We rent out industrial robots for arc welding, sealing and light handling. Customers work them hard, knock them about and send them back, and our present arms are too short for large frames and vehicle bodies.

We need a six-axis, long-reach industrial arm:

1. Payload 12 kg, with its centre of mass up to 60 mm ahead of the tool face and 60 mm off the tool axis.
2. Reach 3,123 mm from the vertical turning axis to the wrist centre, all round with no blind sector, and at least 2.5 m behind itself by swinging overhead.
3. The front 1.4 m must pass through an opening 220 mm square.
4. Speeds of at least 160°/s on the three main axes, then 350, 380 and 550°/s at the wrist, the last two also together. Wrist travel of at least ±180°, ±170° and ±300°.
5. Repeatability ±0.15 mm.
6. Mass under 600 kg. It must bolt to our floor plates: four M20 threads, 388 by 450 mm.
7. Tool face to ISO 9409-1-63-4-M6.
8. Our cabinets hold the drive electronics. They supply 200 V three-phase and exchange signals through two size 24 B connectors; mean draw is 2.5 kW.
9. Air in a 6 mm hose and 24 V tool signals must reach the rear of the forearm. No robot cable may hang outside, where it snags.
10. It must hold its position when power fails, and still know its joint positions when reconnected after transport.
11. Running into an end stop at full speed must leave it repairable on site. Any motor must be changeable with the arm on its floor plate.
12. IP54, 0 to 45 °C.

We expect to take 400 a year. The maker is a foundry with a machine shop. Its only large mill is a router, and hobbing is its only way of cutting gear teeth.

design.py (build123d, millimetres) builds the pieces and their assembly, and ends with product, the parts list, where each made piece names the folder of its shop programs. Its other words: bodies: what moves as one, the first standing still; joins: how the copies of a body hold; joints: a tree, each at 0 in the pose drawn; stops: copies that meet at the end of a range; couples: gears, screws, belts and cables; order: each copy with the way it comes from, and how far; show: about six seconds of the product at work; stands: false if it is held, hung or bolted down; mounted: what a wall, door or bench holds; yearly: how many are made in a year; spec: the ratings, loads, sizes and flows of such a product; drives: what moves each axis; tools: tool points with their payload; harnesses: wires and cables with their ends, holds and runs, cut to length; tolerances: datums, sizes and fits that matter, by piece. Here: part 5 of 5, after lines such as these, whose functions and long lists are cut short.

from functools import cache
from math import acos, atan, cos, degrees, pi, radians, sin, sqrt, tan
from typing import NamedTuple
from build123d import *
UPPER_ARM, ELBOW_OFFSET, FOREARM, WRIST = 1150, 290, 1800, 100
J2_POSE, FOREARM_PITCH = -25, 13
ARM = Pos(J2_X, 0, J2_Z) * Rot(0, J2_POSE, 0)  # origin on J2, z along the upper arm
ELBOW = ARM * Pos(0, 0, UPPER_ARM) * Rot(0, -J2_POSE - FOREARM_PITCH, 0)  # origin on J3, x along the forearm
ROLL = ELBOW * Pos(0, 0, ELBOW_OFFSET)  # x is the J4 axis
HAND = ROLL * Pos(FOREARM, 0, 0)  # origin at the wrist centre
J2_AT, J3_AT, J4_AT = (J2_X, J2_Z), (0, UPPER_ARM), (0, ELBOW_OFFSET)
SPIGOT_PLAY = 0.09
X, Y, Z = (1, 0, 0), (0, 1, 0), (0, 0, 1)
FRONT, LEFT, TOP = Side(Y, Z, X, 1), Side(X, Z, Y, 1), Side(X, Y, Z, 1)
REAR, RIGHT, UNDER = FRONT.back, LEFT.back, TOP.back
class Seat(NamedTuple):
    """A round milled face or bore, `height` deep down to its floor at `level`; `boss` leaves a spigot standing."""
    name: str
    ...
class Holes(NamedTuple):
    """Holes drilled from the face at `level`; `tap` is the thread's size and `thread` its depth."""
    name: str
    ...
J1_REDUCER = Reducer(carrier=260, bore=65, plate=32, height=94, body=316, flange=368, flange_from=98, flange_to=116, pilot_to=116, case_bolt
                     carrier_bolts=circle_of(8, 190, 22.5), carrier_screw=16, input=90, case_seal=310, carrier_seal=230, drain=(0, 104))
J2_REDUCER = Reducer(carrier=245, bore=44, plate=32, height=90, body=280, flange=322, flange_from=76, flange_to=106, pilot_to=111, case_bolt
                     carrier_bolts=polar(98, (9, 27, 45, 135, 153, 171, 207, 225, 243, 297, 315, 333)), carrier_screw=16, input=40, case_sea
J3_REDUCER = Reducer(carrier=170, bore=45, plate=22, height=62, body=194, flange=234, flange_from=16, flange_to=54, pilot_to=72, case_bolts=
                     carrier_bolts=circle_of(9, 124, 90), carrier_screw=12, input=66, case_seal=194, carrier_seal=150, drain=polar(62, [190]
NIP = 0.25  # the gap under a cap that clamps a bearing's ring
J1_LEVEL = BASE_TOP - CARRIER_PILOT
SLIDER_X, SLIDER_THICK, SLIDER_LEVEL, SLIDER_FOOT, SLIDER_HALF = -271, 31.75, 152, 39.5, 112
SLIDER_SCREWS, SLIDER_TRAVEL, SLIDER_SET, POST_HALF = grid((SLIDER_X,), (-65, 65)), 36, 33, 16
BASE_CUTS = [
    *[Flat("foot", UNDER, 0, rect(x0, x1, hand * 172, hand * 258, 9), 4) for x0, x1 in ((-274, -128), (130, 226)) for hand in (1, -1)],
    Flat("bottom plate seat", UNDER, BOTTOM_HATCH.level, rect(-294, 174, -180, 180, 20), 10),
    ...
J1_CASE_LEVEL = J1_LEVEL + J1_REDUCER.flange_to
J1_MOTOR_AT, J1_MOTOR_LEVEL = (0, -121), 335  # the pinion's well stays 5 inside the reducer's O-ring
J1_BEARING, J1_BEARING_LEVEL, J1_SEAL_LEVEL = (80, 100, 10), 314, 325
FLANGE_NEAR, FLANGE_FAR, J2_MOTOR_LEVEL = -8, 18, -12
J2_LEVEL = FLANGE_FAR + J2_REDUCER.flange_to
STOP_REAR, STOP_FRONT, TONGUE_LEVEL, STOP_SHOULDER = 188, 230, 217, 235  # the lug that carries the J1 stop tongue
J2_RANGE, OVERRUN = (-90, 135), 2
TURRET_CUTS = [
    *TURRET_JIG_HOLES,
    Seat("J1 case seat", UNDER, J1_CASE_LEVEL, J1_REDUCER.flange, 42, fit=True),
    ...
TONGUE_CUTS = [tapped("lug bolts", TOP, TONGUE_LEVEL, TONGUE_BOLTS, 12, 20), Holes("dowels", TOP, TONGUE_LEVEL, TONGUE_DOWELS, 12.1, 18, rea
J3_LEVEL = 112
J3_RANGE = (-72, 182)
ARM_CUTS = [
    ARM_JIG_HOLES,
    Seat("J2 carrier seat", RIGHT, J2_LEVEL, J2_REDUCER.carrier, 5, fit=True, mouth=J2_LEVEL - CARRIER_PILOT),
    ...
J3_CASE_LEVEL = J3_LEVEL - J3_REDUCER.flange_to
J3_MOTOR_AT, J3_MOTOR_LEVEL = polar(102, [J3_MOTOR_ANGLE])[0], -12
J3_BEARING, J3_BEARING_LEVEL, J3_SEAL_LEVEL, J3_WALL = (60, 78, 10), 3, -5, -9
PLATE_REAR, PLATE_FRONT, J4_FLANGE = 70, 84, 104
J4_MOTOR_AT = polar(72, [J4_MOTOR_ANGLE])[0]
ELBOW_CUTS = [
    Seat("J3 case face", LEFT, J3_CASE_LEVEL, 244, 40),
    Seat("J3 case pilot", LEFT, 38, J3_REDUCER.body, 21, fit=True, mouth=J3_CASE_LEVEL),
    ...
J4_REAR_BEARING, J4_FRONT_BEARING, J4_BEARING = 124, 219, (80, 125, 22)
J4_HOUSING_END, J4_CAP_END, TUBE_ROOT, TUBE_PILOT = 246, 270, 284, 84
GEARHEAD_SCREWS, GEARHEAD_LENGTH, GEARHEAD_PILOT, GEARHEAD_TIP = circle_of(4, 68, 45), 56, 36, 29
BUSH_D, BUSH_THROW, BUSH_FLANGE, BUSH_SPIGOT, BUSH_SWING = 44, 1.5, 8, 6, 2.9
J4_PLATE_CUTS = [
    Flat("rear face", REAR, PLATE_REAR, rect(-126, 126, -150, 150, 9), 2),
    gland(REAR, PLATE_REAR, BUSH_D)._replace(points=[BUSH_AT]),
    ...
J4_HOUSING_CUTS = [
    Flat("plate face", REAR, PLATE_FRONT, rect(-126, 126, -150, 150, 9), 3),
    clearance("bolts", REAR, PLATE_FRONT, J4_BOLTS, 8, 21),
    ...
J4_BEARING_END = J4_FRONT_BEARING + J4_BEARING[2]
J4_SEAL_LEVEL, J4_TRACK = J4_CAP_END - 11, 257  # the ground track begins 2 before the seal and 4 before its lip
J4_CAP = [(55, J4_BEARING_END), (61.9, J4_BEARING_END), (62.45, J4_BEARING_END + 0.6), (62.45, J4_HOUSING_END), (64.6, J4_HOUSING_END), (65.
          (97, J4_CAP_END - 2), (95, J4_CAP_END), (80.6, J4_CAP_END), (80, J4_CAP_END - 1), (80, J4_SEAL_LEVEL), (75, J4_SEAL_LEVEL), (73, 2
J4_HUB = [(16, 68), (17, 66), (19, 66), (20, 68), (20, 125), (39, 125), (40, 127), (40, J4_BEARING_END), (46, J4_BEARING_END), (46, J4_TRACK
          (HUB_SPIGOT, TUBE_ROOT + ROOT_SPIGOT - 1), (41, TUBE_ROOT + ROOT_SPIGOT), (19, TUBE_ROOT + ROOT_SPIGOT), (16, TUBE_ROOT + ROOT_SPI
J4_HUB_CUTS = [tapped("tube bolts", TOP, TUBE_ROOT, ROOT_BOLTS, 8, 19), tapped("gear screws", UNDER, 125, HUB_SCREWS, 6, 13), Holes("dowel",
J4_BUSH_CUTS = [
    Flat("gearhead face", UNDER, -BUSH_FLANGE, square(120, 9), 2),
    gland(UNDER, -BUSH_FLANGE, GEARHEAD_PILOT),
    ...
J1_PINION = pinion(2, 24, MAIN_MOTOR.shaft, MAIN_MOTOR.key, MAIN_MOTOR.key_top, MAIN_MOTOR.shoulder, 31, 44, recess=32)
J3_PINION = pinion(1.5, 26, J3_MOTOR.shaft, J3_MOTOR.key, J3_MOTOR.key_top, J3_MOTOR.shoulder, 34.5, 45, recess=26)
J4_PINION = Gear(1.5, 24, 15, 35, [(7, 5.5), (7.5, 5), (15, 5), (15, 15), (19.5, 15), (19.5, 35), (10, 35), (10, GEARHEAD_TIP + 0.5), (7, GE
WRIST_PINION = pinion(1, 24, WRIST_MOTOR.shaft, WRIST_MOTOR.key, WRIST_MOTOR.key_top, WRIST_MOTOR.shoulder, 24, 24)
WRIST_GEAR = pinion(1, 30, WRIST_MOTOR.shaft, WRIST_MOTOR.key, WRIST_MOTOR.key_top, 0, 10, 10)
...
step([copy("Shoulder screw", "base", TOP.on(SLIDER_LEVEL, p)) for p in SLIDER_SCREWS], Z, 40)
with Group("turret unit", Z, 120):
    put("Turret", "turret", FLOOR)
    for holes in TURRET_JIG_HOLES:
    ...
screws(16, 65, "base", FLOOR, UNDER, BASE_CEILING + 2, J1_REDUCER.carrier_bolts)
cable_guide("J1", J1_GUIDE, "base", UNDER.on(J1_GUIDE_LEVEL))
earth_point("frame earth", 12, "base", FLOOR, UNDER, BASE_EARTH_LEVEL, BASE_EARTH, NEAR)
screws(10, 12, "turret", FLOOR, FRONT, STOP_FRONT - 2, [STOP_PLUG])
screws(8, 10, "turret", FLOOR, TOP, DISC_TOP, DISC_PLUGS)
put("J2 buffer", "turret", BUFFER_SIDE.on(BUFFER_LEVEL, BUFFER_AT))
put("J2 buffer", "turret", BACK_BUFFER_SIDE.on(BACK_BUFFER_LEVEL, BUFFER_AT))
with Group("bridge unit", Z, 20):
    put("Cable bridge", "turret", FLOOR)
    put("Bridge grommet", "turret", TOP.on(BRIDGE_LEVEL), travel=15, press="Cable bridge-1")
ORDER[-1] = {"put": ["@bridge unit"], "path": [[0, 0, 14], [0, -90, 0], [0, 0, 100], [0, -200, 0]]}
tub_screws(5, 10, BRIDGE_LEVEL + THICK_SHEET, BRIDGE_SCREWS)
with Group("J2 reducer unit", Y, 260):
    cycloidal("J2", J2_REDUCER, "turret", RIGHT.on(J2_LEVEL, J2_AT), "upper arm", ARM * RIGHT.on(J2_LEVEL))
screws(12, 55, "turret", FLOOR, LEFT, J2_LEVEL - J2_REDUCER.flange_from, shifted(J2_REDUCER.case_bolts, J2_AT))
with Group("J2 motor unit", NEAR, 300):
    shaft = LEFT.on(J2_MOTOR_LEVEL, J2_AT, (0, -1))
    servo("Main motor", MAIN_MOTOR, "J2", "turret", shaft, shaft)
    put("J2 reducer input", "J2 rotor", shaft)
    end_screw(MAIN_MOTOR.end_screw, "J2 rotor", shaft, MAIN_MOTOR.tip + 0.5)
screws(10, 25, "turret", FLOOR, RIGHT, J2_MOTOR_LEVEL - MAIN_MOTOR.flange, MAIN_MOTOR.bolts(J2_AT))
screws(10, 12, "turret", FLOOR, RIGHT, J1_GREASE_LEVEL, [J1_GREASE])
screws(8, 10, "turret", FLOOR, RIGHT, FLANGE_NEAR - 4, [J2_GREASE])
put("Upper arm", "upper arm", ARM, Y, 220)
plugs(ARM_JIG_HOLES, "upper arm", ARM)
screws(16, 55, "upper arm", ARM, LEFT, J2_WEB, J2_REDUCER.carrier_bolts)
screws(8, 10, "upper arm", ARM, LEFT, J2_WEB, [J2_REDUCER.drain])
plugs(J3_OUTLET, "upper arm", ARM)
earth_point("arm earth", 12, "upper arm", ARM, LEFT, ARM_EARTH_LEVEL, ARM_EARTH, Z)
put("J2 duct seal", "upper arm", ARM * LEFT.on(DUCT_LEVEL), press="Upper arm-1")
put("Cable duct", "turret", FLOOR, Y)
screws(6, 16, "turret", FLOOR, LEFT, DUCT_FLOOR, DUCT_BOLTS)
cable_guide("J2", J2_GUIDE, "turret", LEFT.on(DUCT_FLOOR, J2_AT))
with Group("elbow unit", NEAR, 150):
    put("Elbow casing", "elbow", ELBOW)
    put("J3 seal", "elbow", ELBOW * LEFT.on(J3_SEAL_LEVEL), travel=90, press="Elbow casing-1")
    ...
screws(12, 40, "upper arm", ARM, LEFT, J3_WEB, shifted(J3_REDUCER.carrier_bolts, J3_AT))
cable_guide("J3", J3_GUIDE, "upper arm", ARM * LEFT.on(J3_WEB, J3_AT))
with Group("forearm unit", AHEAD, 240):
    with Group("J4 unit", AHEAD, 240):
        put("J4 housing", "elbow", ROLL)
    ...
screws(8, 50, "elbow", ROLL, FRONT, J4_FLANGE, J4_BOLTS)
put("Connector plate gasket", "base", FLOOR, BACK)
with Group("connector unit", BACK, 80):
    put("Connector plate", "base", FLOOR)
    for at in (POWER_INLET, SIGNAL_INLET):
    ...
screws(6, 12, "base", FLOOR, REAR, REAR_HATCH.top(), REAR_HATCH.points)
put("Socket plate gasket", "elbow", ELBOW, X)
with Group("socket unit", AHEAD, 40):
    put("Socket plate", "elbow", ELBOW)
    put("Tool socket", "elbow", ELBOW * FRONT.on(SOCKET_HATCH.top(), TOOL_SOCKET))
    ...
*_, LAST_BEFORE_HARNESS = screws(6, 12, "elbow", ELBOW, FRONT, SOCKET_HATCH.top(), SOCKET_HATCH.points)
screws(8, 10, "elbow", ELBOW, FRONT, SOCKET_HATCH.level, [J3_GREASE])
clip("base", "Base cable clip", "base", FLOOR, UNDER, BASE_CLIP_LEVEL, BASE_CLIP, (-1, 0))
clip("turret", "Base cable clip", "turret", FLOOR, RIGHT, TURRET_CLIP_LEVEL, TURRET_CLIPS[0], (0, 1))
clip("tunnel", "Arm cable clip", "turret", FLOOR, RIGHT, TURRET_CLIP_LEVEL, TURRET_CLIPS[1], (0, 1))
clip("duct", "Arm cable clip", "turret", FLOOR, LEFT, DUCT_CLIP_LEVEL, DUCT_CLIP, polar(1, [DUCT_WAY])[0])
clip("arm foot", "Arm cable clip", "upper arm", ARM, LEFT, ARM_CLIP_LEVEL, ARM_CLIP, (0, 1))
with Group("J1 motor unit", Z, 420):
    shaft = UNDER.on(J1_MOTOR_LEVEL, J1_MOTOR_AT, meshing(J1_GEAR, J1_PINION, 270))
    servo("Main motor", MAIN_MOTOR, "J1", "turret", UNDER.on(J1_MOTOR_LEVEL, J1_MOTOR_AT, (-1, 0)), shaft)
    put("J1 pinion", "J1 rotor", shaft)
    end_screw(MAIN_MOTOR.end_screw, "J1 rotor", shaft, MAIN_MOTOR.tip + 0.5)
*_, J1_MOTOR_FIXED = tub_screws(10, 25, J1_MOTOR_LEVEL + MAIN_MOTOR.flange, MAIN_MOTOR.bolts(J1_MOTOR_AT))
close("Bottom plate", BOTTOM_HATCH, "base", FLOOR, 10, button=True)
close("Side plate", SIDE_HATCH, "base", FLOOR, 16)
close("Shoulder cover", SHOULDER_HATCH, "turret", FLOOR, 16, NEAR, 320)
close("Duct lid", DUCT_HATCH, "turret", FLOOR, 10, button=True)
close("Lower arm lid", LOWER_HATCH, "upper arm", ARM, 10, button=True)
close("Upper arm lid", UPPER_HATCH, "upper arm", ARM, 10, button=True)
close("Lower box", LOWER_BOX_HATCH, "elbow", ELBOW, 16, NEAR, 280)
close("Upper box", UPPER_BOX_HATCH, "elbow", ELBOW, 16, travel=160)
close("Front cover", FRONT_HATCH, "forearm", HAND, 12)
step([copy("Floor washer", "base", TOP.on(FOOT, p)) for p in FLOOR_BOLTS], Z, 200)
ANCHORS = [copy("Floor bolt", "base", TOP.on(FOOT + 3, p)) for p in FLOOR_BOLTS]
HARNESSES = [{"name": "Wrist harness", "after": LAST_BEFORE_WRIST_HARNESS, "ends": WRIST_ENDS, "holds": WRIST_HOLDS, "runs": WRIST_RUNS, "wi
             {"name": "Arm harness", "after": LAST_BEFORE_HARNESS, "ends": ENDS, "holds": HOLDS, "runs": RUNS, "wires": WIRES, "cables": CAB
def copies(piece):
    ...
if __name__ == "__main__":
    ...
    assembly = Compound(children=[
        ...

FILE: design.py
        *copies("Cap screw M16x55"),  # Cap screw M16x55
        *copies("J2 duct seal"),  # J2 duct seal
        *copies("Cable duct"),  # Cable duct
        *copies("Cap screw M6x16"),  # Cap screw M6x16
        *copies("J2 cable guide"),  # J2 cable guide
        *copies("Elbow casing"),  # Elbow casing
        *copies("J3 seal"),  # J3 seal
        *copies("J3 input bearing inner ring"),  # J3 input bearing inner ring
        *copies("J3 input bearing outer ring"),  # J3 input bearing outer ring
        *copies("J3 reducer input"),  # J3 reducer input
        *copies("J3 reducer case"),  # J3 reducer case
        *copies("J3 reducer carrier"),  # J3 reducer carrier
        *copies("J3 reducer disc"),  # J3 reducer disc
        *copies("J3 reducer crankshaft"),  # J3 reducer crankshaft
        *copies("O-ring 194x2"),  # O-ring 194x2
        *copies("O-ring 150x2"),  # O-ring 150x2
        *copies("J3 centre gear"),  # J3 centre gear
        *copies("Cap screw M5x14 with thread lock"),  # Cap screw M5x14 with thread lock
        *copies("J3 cable sleeve"),  # J3 cable sleeve
        *copies("Cap screw M8x55"),  # Cap screw M8x55
        *copies("Cable bracket"),  # Cable bracket
        *copies("J3 motor stator"),  # J3 motor stator
        *copies("J3 motor rotor"),  # J3 motor rotor
        *copies("J3 motor brake"),  # J3 motor brake
        *copies("J3 motor encoder"),  # J3 motor encoder
        *copies("O-ring 80x2"),  # O-ring 80x2
        *copies("J3 pinion"),  # J3 pinion
        *copies("End washer M8"),  # End washer M8
        *copies("Cap screw M8x16 with thread lock"),  # Cap screw M8x16 with thread lock
        *copies("Cap screw M8x25"),  # Cap screw M8x25
        *copies("Cap screw M6x8 with thread lock"),  # Cap screw M6x8 with thread lock
        *copies("J3 buffer"),  # J3 buffer
        *copies("Cap screw M12x40"),  # Cap screw M12x40
        *copies("J3 cable guide"),  # J3 cable guide
        *copies("J4 housing"),  # J4 housing
        *copies("J4 bearing inner ring"),  # J4 bearing inner ring
        *copies("J4 bearing outer ring"),  # J4 bearing outer ring
        *copies("J4 outer spacer"),  # J4 outer spacer
        *copies("J4 inner spacer"),  # J4 inner spacer
        *copies("O-ring 125x2"),  # O-ring 125x2
        *copies("J4 cap"),  # J4 cap
        *copies("Cap screw M6x35"),  # Cap screw M6x35
        *copies("J4 front seal"),  # J4 front seal
        *copies("J4 hub"),  # J4 hub
        *copies("J4 gear"),  # J4 gear
        *copies("Cap screw M6x40 with thread lock"),  # Cap screw M6x40 with thread lock
        *copies("J4 plate"),  # J4 plate
        *copies("J4 rear seal"),  # J4 rear seal
        *copies("Elbow dowel"),  # Elbow dowel
        *copies("O-ring 44x2"),  # O-ring 44x2
        *copies("J4 reducer case"),  # J4 reducer case
        *copies("J4 reducer output"),  # J4 reducer output
        *copies("J4 reducer input"),  # J4 reducer input
        *copies("J4 motor stator"),  # J4 motor stator
        *copies("J4 motor rotor"),  # J4 motor rotor
        *copies("J4 motor brake"),  # J4 motor brake
        *copies("J4 motor encoder"),  # J4 motor encoder
        *copies("Cap screw M5x16"),  # Cap screw M5x16
        *copies("O-ring 36x2"),  # O-ring 36x2
        *copies("J4 eccentric bush"),  # J4 eccentric bush
        *copies("Cap screw M5x12 with thread lock"),  # Cap screw M5x12 with thread lock
        *copies("J4 pinion"),  # J4 pinion
        *copies("End washer M6"),  # End washer M6
        *copies("Button screw M6x12 with thread lock"),  # Button screw M6x12 with thread lock
        *copies("Slot washer"),  # Slot washer
        *copies("Cap screw M5x16 with thread lock"),  # Cap screw M5x16 with thread lock
        *copies("Tube dowel"),  # Tube dowel
        *copies("Forearm tube"),  # Forearm tube
        *copies("Cap screw M8x30"),  # Cap screw M8x30
        *copies("Front housing"),  # Front housing
        *copies("Button screw M6x8 with thread lock"),  # Button screw M6x8 with thread lock
        *copies("Wrist body"),  # Wrist body
        *copies("Nose bearing inner ring"),  # Nose bearing inner ring
        *copies("Nose bearing outer ring"),  # Nose bearing outer ring
        *copies("J5 seal"),  # J5 seal
        *copies("J5 bearing inner ring"),  # J5 bearing inner ring
        *copies("J5 bearing outer ring"),  # J5 bearing outer ring
        *copies("Clamp ring"),  # Clamp ring
        *copies("Button screw M3x8 with thread lock"),  # Button screw M3x8 with thread lock
        *copies("Wrist head"),  # Wrist head
        *copies("J5 seal sleeve"),  # J5 seal sleeve
        *copies("J6 rear seal"),  # J6 rear seal
        *copies("J6 housing"),  # J6 housing
        *copies("J6 bearing inner ring"),  # J6 bearing inner ring
        *copies("J6 bearing outer ring"),  # J6 bearing outer ring
        *copies("O-ring 76x2"),  # O-ring 76x2
        *copies("O-ring 71x2"),  # O-ring 71x2
        *copies("J6 seal cover"),  # J6 seal cover
        *copies("Cap screw M3x8 with thread lock"),  # Cap screw M3x8 with thread lock
        *copies("J6 front seal"),  # J6 front seal
        *copies("Tool flange"),  # Tool flange
        *copies("J6 lock nut"),  # J6 lock nut
        *copies("Bevel gear shim"),  # Bevel gear shim
        *copies("Parallel key"),  # Parallel key
        *copies("J6 bevel gear"),  # J6 bevel gear
        *copies("Set screw with thread lock"),  # Set screw with thread lock
        *copies("Cap screw M4x12"),  # Cap screw M4x12
        *copies("Cross shaft"),  # Cross shaft
        *copies("Cross shaft bearing inner ring"),  # Cross shaft bearing inner ring
        *copies("Cross shaft bearing outer ring"),  # Cross shaft bearing outer ring
        *copies("Cross shaft shim"),  # Cross shaft shim
        *copies("J6 bevel pinion"),  # J6 bevel pinion
        *copies("End washer M5"),  # End washer M5
        *copies("Button screw M4x8 with thread lock"),  # Button screw M4x8 with thread lock
        *copies("Trunnion shim"),  # Trunnion shim
        *copies("J5 hypoid ring gear"),  # J5 hypoid ring gear
        *copies("Trunnion dowel"),  # Trunnion dowel
        *copies("Cap screw M3x14 with thread lock"),  # Cap screw M3x14 with thread lock
        *copies("Pinion shim"),  # Pinion shim
        *copies("J5 hypoid pinion"),  # J5 hypoid pinion
        *copies("Pinion bearing inner ring"),  # Pinion bearing inner ring
        *copies("Pinion bearing outer ring"),  # Pinion bearing outer ring
        *copies("Pinion ring nut"),  # Pinion ring nut
        *copies("J6 hypoid pinion"),  # J6 hypoid pinion
        *copies("Wrist gear"),  # Wrist gear
        *copies("End washer M4"),  # End washer M4
        *copies("Ring gear shim"),  # Ring gear shim
        *copies("Ring gear key"),  # Ring gear key
        *copies("J6 hypoid ring gear"),  # J6 hypoid ring gear
        *copies("Cover bearing inner ring"),  # Cover bearing inner ring
        *copies("Cover bearing outer ring"),  # Cover bearing outer ring
        *copies("Cover bearing shim"),  # Cover bearing shim
        *copies("O-ring 84x2"),  # O-ring 84x2
        *copies("Wrist cover"),  # Wrist cover
        *copies("Cap screw M4x10"),  # Cap screw M4x10
        *copies("Button screw M5x16"),  # Button screw M5x16
        *copies("Sight glass"),  # Sight glass
        *copies("Sight glass window"),  # Sight glass window
        *copies("Wrist dowel"),  # Wrist dowel
        *copies("Motor plate"),  # Motor plate
        *copies("Wrist motor stator"),  # Wrist motor stator
        *copies("Wrist motor rotor"),  # Wrist motor rotor
        *copies("Wrist motor brake"),  # Wrist motor brake
        *copies("Wrist motor encoder"),  # Wrist motor encoder
        *copies("Wrist pinion"),  # Wrist pinion
        *copies("Cap screw M8x40"),  # Cap screw M8x40
        *copies("Wrist cable clip"),  # Wrist cable clip
        *copies("Cap screw M6x12 with thread lock"),  # Cap screw M6x12 with thread lock
        *copies("Cap screw M8x50"),  # Cap screw M8x50
        *copies("Connector plate gasket"),  # Connector plate gasket
        *copies("Connector plate"),  # Connector plate
        *copies("Inlet"),  # Inlet
        *copies("Battery box"),  # Battery box
        *copies("Cap screw M4x8 with thread lock"),  # Cap screw M4x8 with thread lock
        *copies("Cell"),  # Cell
        *copies("Battery lid gasket"),  # Battery lid gasket
        *copies("Battery lid"),  # Battery lid
        *copies("Air union"),  # Air union
        *copies("Union nut"),  # Union nut
        *copies("Cap screw M6x8"),  # Cap screw M6x8
        *copies("Socket plate gasket"),  # Socket plate gasket
        *copies("Socket plate"),  # Socket plate
        *copies("Tool socket"),  # Tool socket
        *copies("Socket nut"),  # Socket nut

        *copies("Socket cap"),  # Socket cap
        *copies("Air elbow"),  # Air elbow
        *copies("Base cable clip"),  # Base cable clip
        *copies("Arm cable clip"),  # Arm cable clip
        *copies("J1 pinion"),  # J1 pinion
        *copies("Bottom plate gasket"),  # Bottom plate gasket
        *copies("Bottom plate"),  # Bottom plate
        *copies("Button screw M5x10 with thread lock"),  # Button screw M5x10 with thread lock
        *copies("Side plate gasket"),  # Side plate gasket
        *copies("Side plate"),  # Side plate
        *copies("Shoulder cover gasket"),  # Shoulder cover gasket
        *copies("Shoulder cover"),  # Shoulder cover
        *copies("Duct lid gasket"),  # Duct lid gasket
        *copies("Duct lid"),  # Duct lid
        *copies("Lower arm lid gasket"),  # Lower arm lid gasket
        *copies("Lower arm lid"),  # Lower arm lid
        *copies("Upper arm lid gasket"),  # Upper arm lid gasket
        *copies("Upper arm lid"),  # Upper arm lid
        *copies("Lower box gasket"),  # Lower box gasket
        *copies("Lower box"),  # Lower box
        *copies("Upper box gasket"),  # Upper box gasket
        *copies("Upper box"),  # Upper box
        *copies("Front cover gasket"),  # Front cover gasket
        *copies("Front cover"),  # Front cover
        *copies("Floor washer"),  # Floor washer
        *copies("Floor bolt"),  # Floor bolt
    ])


def hinge(name, on, moves, place, limits=None, pose=0):
    joint = {"name": name, "type": "hinge", "on": on, "moves": moves, "at": point(place), "axis": way(place)}
    return {**joint, "range": [limit - pose for limit in limits]} if limits else joint


def spur(follows, drive, wheel, pinion, between):
    return {"follows": follows, "drive": drive, "ratio": -wheel.teeth / pinion.teeth, "between": between}


def unit(follows, drive, ratio, between):
    return {"follows": follows, "drive": drive, "ratio": ratio, "between": between, "unit": True}


def drive(axis, rated, peak, speed, **more):
    return {"joint": axis, "by": MOTORS[axis][2][:2], "rated": rated, "peak": peak, "speed": speed, "brake": True, **more}


def turned_seats(profile, *seats):
    """Seats (level, fit) with their diameters: a capital letter is the bore at that level, a small one the outside."""
    walls = lambda z: [2 * p[0] for p, q in zip(profile, profile[1:] + profile[:1]) if min(p[1], q[1]) < z < max(p[1], q[1])]
    return [((min if fit.isupper() else max)(walls(z)), z, fit) for z, fit in seats]


def drawing(cuts, *datums, position=0.03, centres=0.04, rounds=(), faces=(), place=0.04):
    """Bored seats are held to H7, spigots to h8 and the trunnion to +0.01/-0.02, within `centres` of their true position; reamed holes to H7, or JS6 for a bearing, within `position`.
    Rounds are the turned and ground seats about z, as (diameter, level, fit); faces set a bearing's clamp."""
    inside = lambda cut, at, depth: [round(v, 3) for v in cut.side.at(cut.level - cut.side.out * depth, at)]
    fits = [(cut, at) for cut in cuts if isinstance(cut, Seat) and cut.fit for at in cut.points]
    middle = lambda cut: -min(cut.height if cut.mouth is None else abs(cut.mouth - cut.level), 20) / 2
    band = lambda cut: [-0.02, 0.01] if cut.name == "trunnion" else "h8" if cut.boss else "H7"
    seats = [{"at": inside(cut, at, middle(cut)), "d": cut.boss or cut.d, "size": band(cut), "position": centres, "ra": 1.6} for cut, at in fits]
    seats += [{"at": [0, 0, z], "d": d, "size": size, "position": centres, "ra": 0.8} for d, z, size in rounds]
    holes = [{"at": inside(cut, at, 3), "d": cut.d, "size": "JS6" if "bearing" in cut.name else "H7", "position": position} for cut in cuts if isinstance(cut, Holes) and cut.ream for at in cut.points]
    return {"general": "ISO 2768-mK", "datums": datums, "features": seats + holes + [{"at": at, "place": place} for at in faces]}


product = {
    "name": "Six-axis long-reach industrial robot arm",
    "yearly": 400,
    "pieces": PIECES,
    "bodies": BODIES,
    "joins": JOINS,
    "joints": [
        hinge("J1", "base", "turret", TOP.on(J1_LEVEL + 50), (-180, 180)),
        hinge("J2", "turret", "upper arm", ARM * LEFT.on(J2_LEVEL - 50), J2_RANGE, J2_POSE),
        hinge("J3", "upper arm", "elbow", ELBOW * RIGHT.on(J3_LEVEL - 30), J3_RANGE, FOREARM_PITCH + J2_POSE),
        hinge("J4", "elbow", "forearm", ROLL * FRONT.on(J4_FRONT_BEARING), (-200, 200)),
        hinge("J5", "forearm", "head", HAND * RIGHT.on(J5_BEARING_LEVEL), (-190, 190)),
        hinge("J6", "head", "flange", HAND * FRONT.on(J6_BEARING_LEVEL), (-360, 360)),
        hinge("J1 centre gear", "turret", "J1 centre gear", TOP.on(J1_BEARING_LEVEL)),
        hinge("J1 rotor", "turret", "J1 rotor", TOP.on(J1_MOTOR_LEVEL, J1_MOTOR_AT)),
        hinge("J2 rotor", "turret", "J2 rotor", LEFT.on(J2_MOTOR_LEVEL, J2_AT)),
        hinge("J3 centre gear", "elbow", "J3 centre gear", ELBOW * RIGHT.on(J3_BEARING_LEVEL)),
        hinge("J3 rotor", "elbow", "J3 rotor", ELBOW * RIGHT.on(J3_MOTOR_LEVEL, J3_MOTOR_AT)),
        hinge("J4 pinion", "elbow", "J4 pinion", ROLL * FRONT.on(PLATE_REAR, J4_MOTOR_AT)),
        hinge("J4 rotor", "elbow", "J4 rotor", ROLL * FRONT.on(PLATE_REAR - BUSH_FLANGE - GEARHEAD_LENGTH, J4_MOTOR_AT)),
        *[hinge(f"{axis} pinion", "forearm", f"{axis} pinion", HAND * FRONT.on(CARTRIDGE_END, at)) for axis, at in zip(("J5", "J6"), PINION_AXES)],
        *[hinge(f"{axis} rotor", "forearm", f"{axis} rotor", HAND * FRONT.on(HOUSING_END, at)) for axis, at in zip(("J5", "J6"), WRIST_MOTORS)],
        hinge("cross shaft", "head", "cross shaft", HAND * RIGHT.on(CROSS_BEARING_LEVEL)),
        {"name": "stop slider", "type": "slide", "on": "base", "moves": "stop slider", "at": [SLIDER_X, 0, SLIDER_LEVEL], "axis": Y, "range": [-SLIDER_TRAVEL - SLIDER_SET, SLIDER_TRAVEL - SLIDER_SET]},
    ],
    "stops": [{"joint": "stop slider", "at": end * SLIDER_TRAVEL - SLIDER_SET, "between": ["Stop slider-1", "Base-1"]} for end in (1, -1)],
    "couples": [
        unit("J1 centre gear", "J1", -J1_RATIO, ["J1 reducer input-1", "J1 reducer carrier-1"]),
        spur("J1 rotor", "J1 centre gear", J1_GEAR, J1_PINION, ["J1 pinion-1", "J1 centre gear-1"]),
        unit("J2 rotor", "J2", J2_RATIO, ["J2 reducer input-1", "J2 reducer carrier-1"]),
        unit("J3 centre gear", "J3", -J3_RATIO, ["J3 reducer input-1", "J3 reducer carrier-1"]),
        spur("J3 rotor", "J3 centre gear", J3_GEAR, J3_PINION, ["J3 pinion-1", "J3 centre gear-1"]),
        spur("J4 pinion", "J4", J4_GEAR, J4_PINION, ["J4 pinion-1", "J4 gear-1"]),
        unit("J4 rotor", "J4 pinion", -GEARHEAD_RATIO, ["J4 reducer input-1", "J4 reducer output-1"]),
        unit("J5 pinion", "J5", J5_HYPOID, ["J5 hypoid pinion-1", "J5 hypoid ring gear-1"]),
        spur("J5 rotor", "J5 pinion", WRIST_GEAR, WRIST_PINION, ["Wrist pinion-1", "Wrist gear-1"]),
        {"follows": "cross shaft", "drive": "J6", "ratio": -BEVEL_TEETH[1] / BEVEL_TEETH[0], "between": ["J6 bevel pinion-1", "J6 bevel gear-1"]},
        unit("J6 pinion", "cross shaft", J6_HYPOID, ["J6 hypoid pinion-1", "J6 hypoid ring gear-1"]),  # it also turns with J5, which the controller makes up for
        spur("J6 rotor", "J6 pinion", WRIST_GEAR, WRIST_PINION, ["Wrist pinion-2", "Wrist gear-2"]),
    ],
    # The motors hold their rated torque to 3000 rpm and their rated power beyond; top speeds last about a second and draw on the threefold overload.
    # The amplifiers limit J4 and J6 to what their keys bear, about 100 MPa at the peak.
    "drives": [drive("J1", 1960, 4900, 180), drive("J2", 2600, 7000, 180), drive("J3", 820, 2300, 180), drive("J4", 44, 70, 400), drive("J5", 27, 80, 430), drive("J6", 18, 30, 630, **{"with": "J5"})],
    "tools": [{"on": "Tool flange-1", "at": point(HAND, (WRIST, 0, 0)), "payload_kg": 12}],
    "harnesses": HARNESSES,
    "order": ORDER,
    "show": [
        {"move": {"J1": -40, "J2": 55, "J3": 12, "J5": -60}, "seconds": 1.6},
        {"move": {"J1": 10, "J6": 200}, "seconds": 1.6, "steady": True},
        {"move": {"J1": 50, "J2": 25, "J3": 35, "J4": 90, "J5": 50, "J6": -180}, "seconds": 1.6},
        {"move": {"J1": 0, "J2": 0, "J3": 0, "J4": 0, "J5": 0, "J6": 0}, "seconds": 1.5},
    ],
    # Fixed gear centres: J1 121 and J3 102, each within 0.1, where 0.33 and 0.25 short would use up their backlash; the wrist's 27 within 0.09 of 0.16
    "tolerances": {
        "Base": drawing(BASE_CUTS, (180, 200, 0), (J1_REDUCER.carrier / 2, 0, J1_LEVEL + 2), centres=0.1),
        "Turret": drawing(TURRET_CUTS, (178, 0, J1_CASE_LEVEL), (J1_REDUCER.flange / 2, 0, J1_CASE_LEVEL - 10), position=0.1, centres=0.1),
        "Stop tongue": drawing(TONGUE_CUTS, (STOP_REAR, 0, TONGUE_LEVEL), position=0.1),
        "Upper arm": drawing(ARM_CUTS, (0, J2_LEVEL, -105), (J2_REDUCER.carrier / 2, J2_LEVEL - 2, 0), centres=0.2),
        "Elbow casing": drawing(ELBOW_CUTS, (0, J3_CASE_LEVEL, -102), (0, J3_CASE_LEVEL - 5, -J3_REDUCER.body / 2), (PLATE_REAR, 90, ELBOW_OFFSET), position=0.06, centres=0.1),
        "J4 plate": drawing(J4_PLATE_CUTS, (PLATE_REAR, 90, 0), (PLATE_REAR + 4, 26, 0)),
        "J4 eccentric bush": drawing(J4_BUSH_CUTS, (0, 30, 0)),
        "J4 housing": drawing(J4_HOUSING_CUTS, (PLATE_FRONT, 0, 120), (J4_REAR_BEARING + 10, J4_BEARING[1] / 2, 0), faces=[(J4_REAR_BEARING, 60, 0), (J4_HOUSING_END, 75, 0)]),

        "J4 cap": drawing([], (58, 0, J4_BEARING_END), rounds=turned_seats(J4_CAP, (J4_BEARING_END + 3, "h7"), (J4_SEAL_LEVEL + 5, "H8")), faces=[(75, 0, J4_HOUSING_END + NIP), (78, 0, J4_SEAL_LEVEL)]),
        "J4 hub": drawing(J4_HUB_CUTS, (43, 0, J4_BEARING_END), (J4_BEARING[0] / 2, 0, J4_FRONT_BEARING), position=0.06,
                          rounds=turned_seats(J4_HUB, (J4_FRONT_BEARING, "js5"), (J4_FLANGE, "h6"), (J4_CAP_END, "h8"), (TUBE_ROOT + 2, "h7"))),
        **{f"J4 {side} spacer": drawing([], (r, 0, J4_FRONT_BEARING), faces=[(r, 0, J4_REAR_BEARING + J4_BEARING[2])], place=0.01) for side, r in (("inner", 42), ("outer", 59))},
        "Forearm tube": drawing(TUBE_CUTS, (TUBE_ROOT, 70, 0), (TUBE_ROOT + 3, TUBE_PILOT / 2, 0), position=0.1, centres=0.15),
        "Front housing": drawing(FRONT_HOUSING_CUTS, (NECK_START, 54, 0), position=0.06, centres=0.1),
        "Motor plate": drawing(MOTOR_PLATE_CUTS, (WRIST_ROOT, 0, 0)),
        "Wrist body": drawing(WRIST_BODY_CUTS, (WRIST_ROOT, 0, 0), (CHAMBER / 2, COVER_SEAT + 5, 0), faces=[(31.5, J5_BEARING_LEVEL, 0), (38, J5_FLOOR, 0)]),
        "Wrist cover": drawing(WRIST_COVER_CUTS, (0, COVER_SEAT, 47), ((CHAMBER - SPIGOT_PLAY) / 2, COVER_SEAT + 2, 0)),
        "Wrist head": drawing(HEAD_CUTS, (HEAD_FACE, 43, 0), (0, J5_BEARING_LEVEL, J5_BEARING[0] / 2), faces=[(J6_BEARING_LEVEL, 36, 0), (0, HEAD_SIDE, 35)]),
        "J5 seal sleeve": drawing([], (26.5, 0, 0), centres=0.02, rounds=turned_seats(SEAL_SLEEVE, (4, "H6"), (4, "h8"))),
        "Cross shaft": drawing([], (9.5, 0, 55), centres=0.02, rounds=turned_seats(CROSS_SHAFT, (44, "js5"), (50, "js5"), (93, "js5"), (97, "js5"))),
        "J6 housing": drawing([], (44, 0, HEAD_FACE + NIP), rounds=turned_seats(J6_HOUSING, (J6_BEARING_LEVEL + 4, "JS6"), (J6_JOINT - 3, "H7")), faces=[(37, 0, J6_BEARING_END)]),
        "J6 seal cover": drawing([], (45, 0, J6_JOINT), rounds=turned_seats(J6_SEAL_COVER, (J6_JOINT - 2, "h7"), (J6_HOUSING_END - 4, "H8"))),
        "Tool flange": drawing(TOOL_FLANGE_CUTS, (36, 0, WRIST), (J6_BEARING[0] / 2, 0, J6_BEARING_LEVEL + 4),
                               rounds=turned_seats(TOOL_FLANGE, (J6_BEARING_LEVEL + 4, "h5"), (13, "js6"), (0, "h8"), (J6_JOINT, "h8"), (WRIST - 6, "h8"), (WRIST - 3, "H7"))),
        "together": [["Turret", "Stop tongue"]],
    },
    "stands": False,
    "mounted": ["Base-1", *ANCHORS],
    "spec": {"grams": 540000, "volts": 200, "watts": 2500, "ip": 54, "celsius": [0, 45], "mates": [["Tool flange-1", "PCD 63"]]},
}
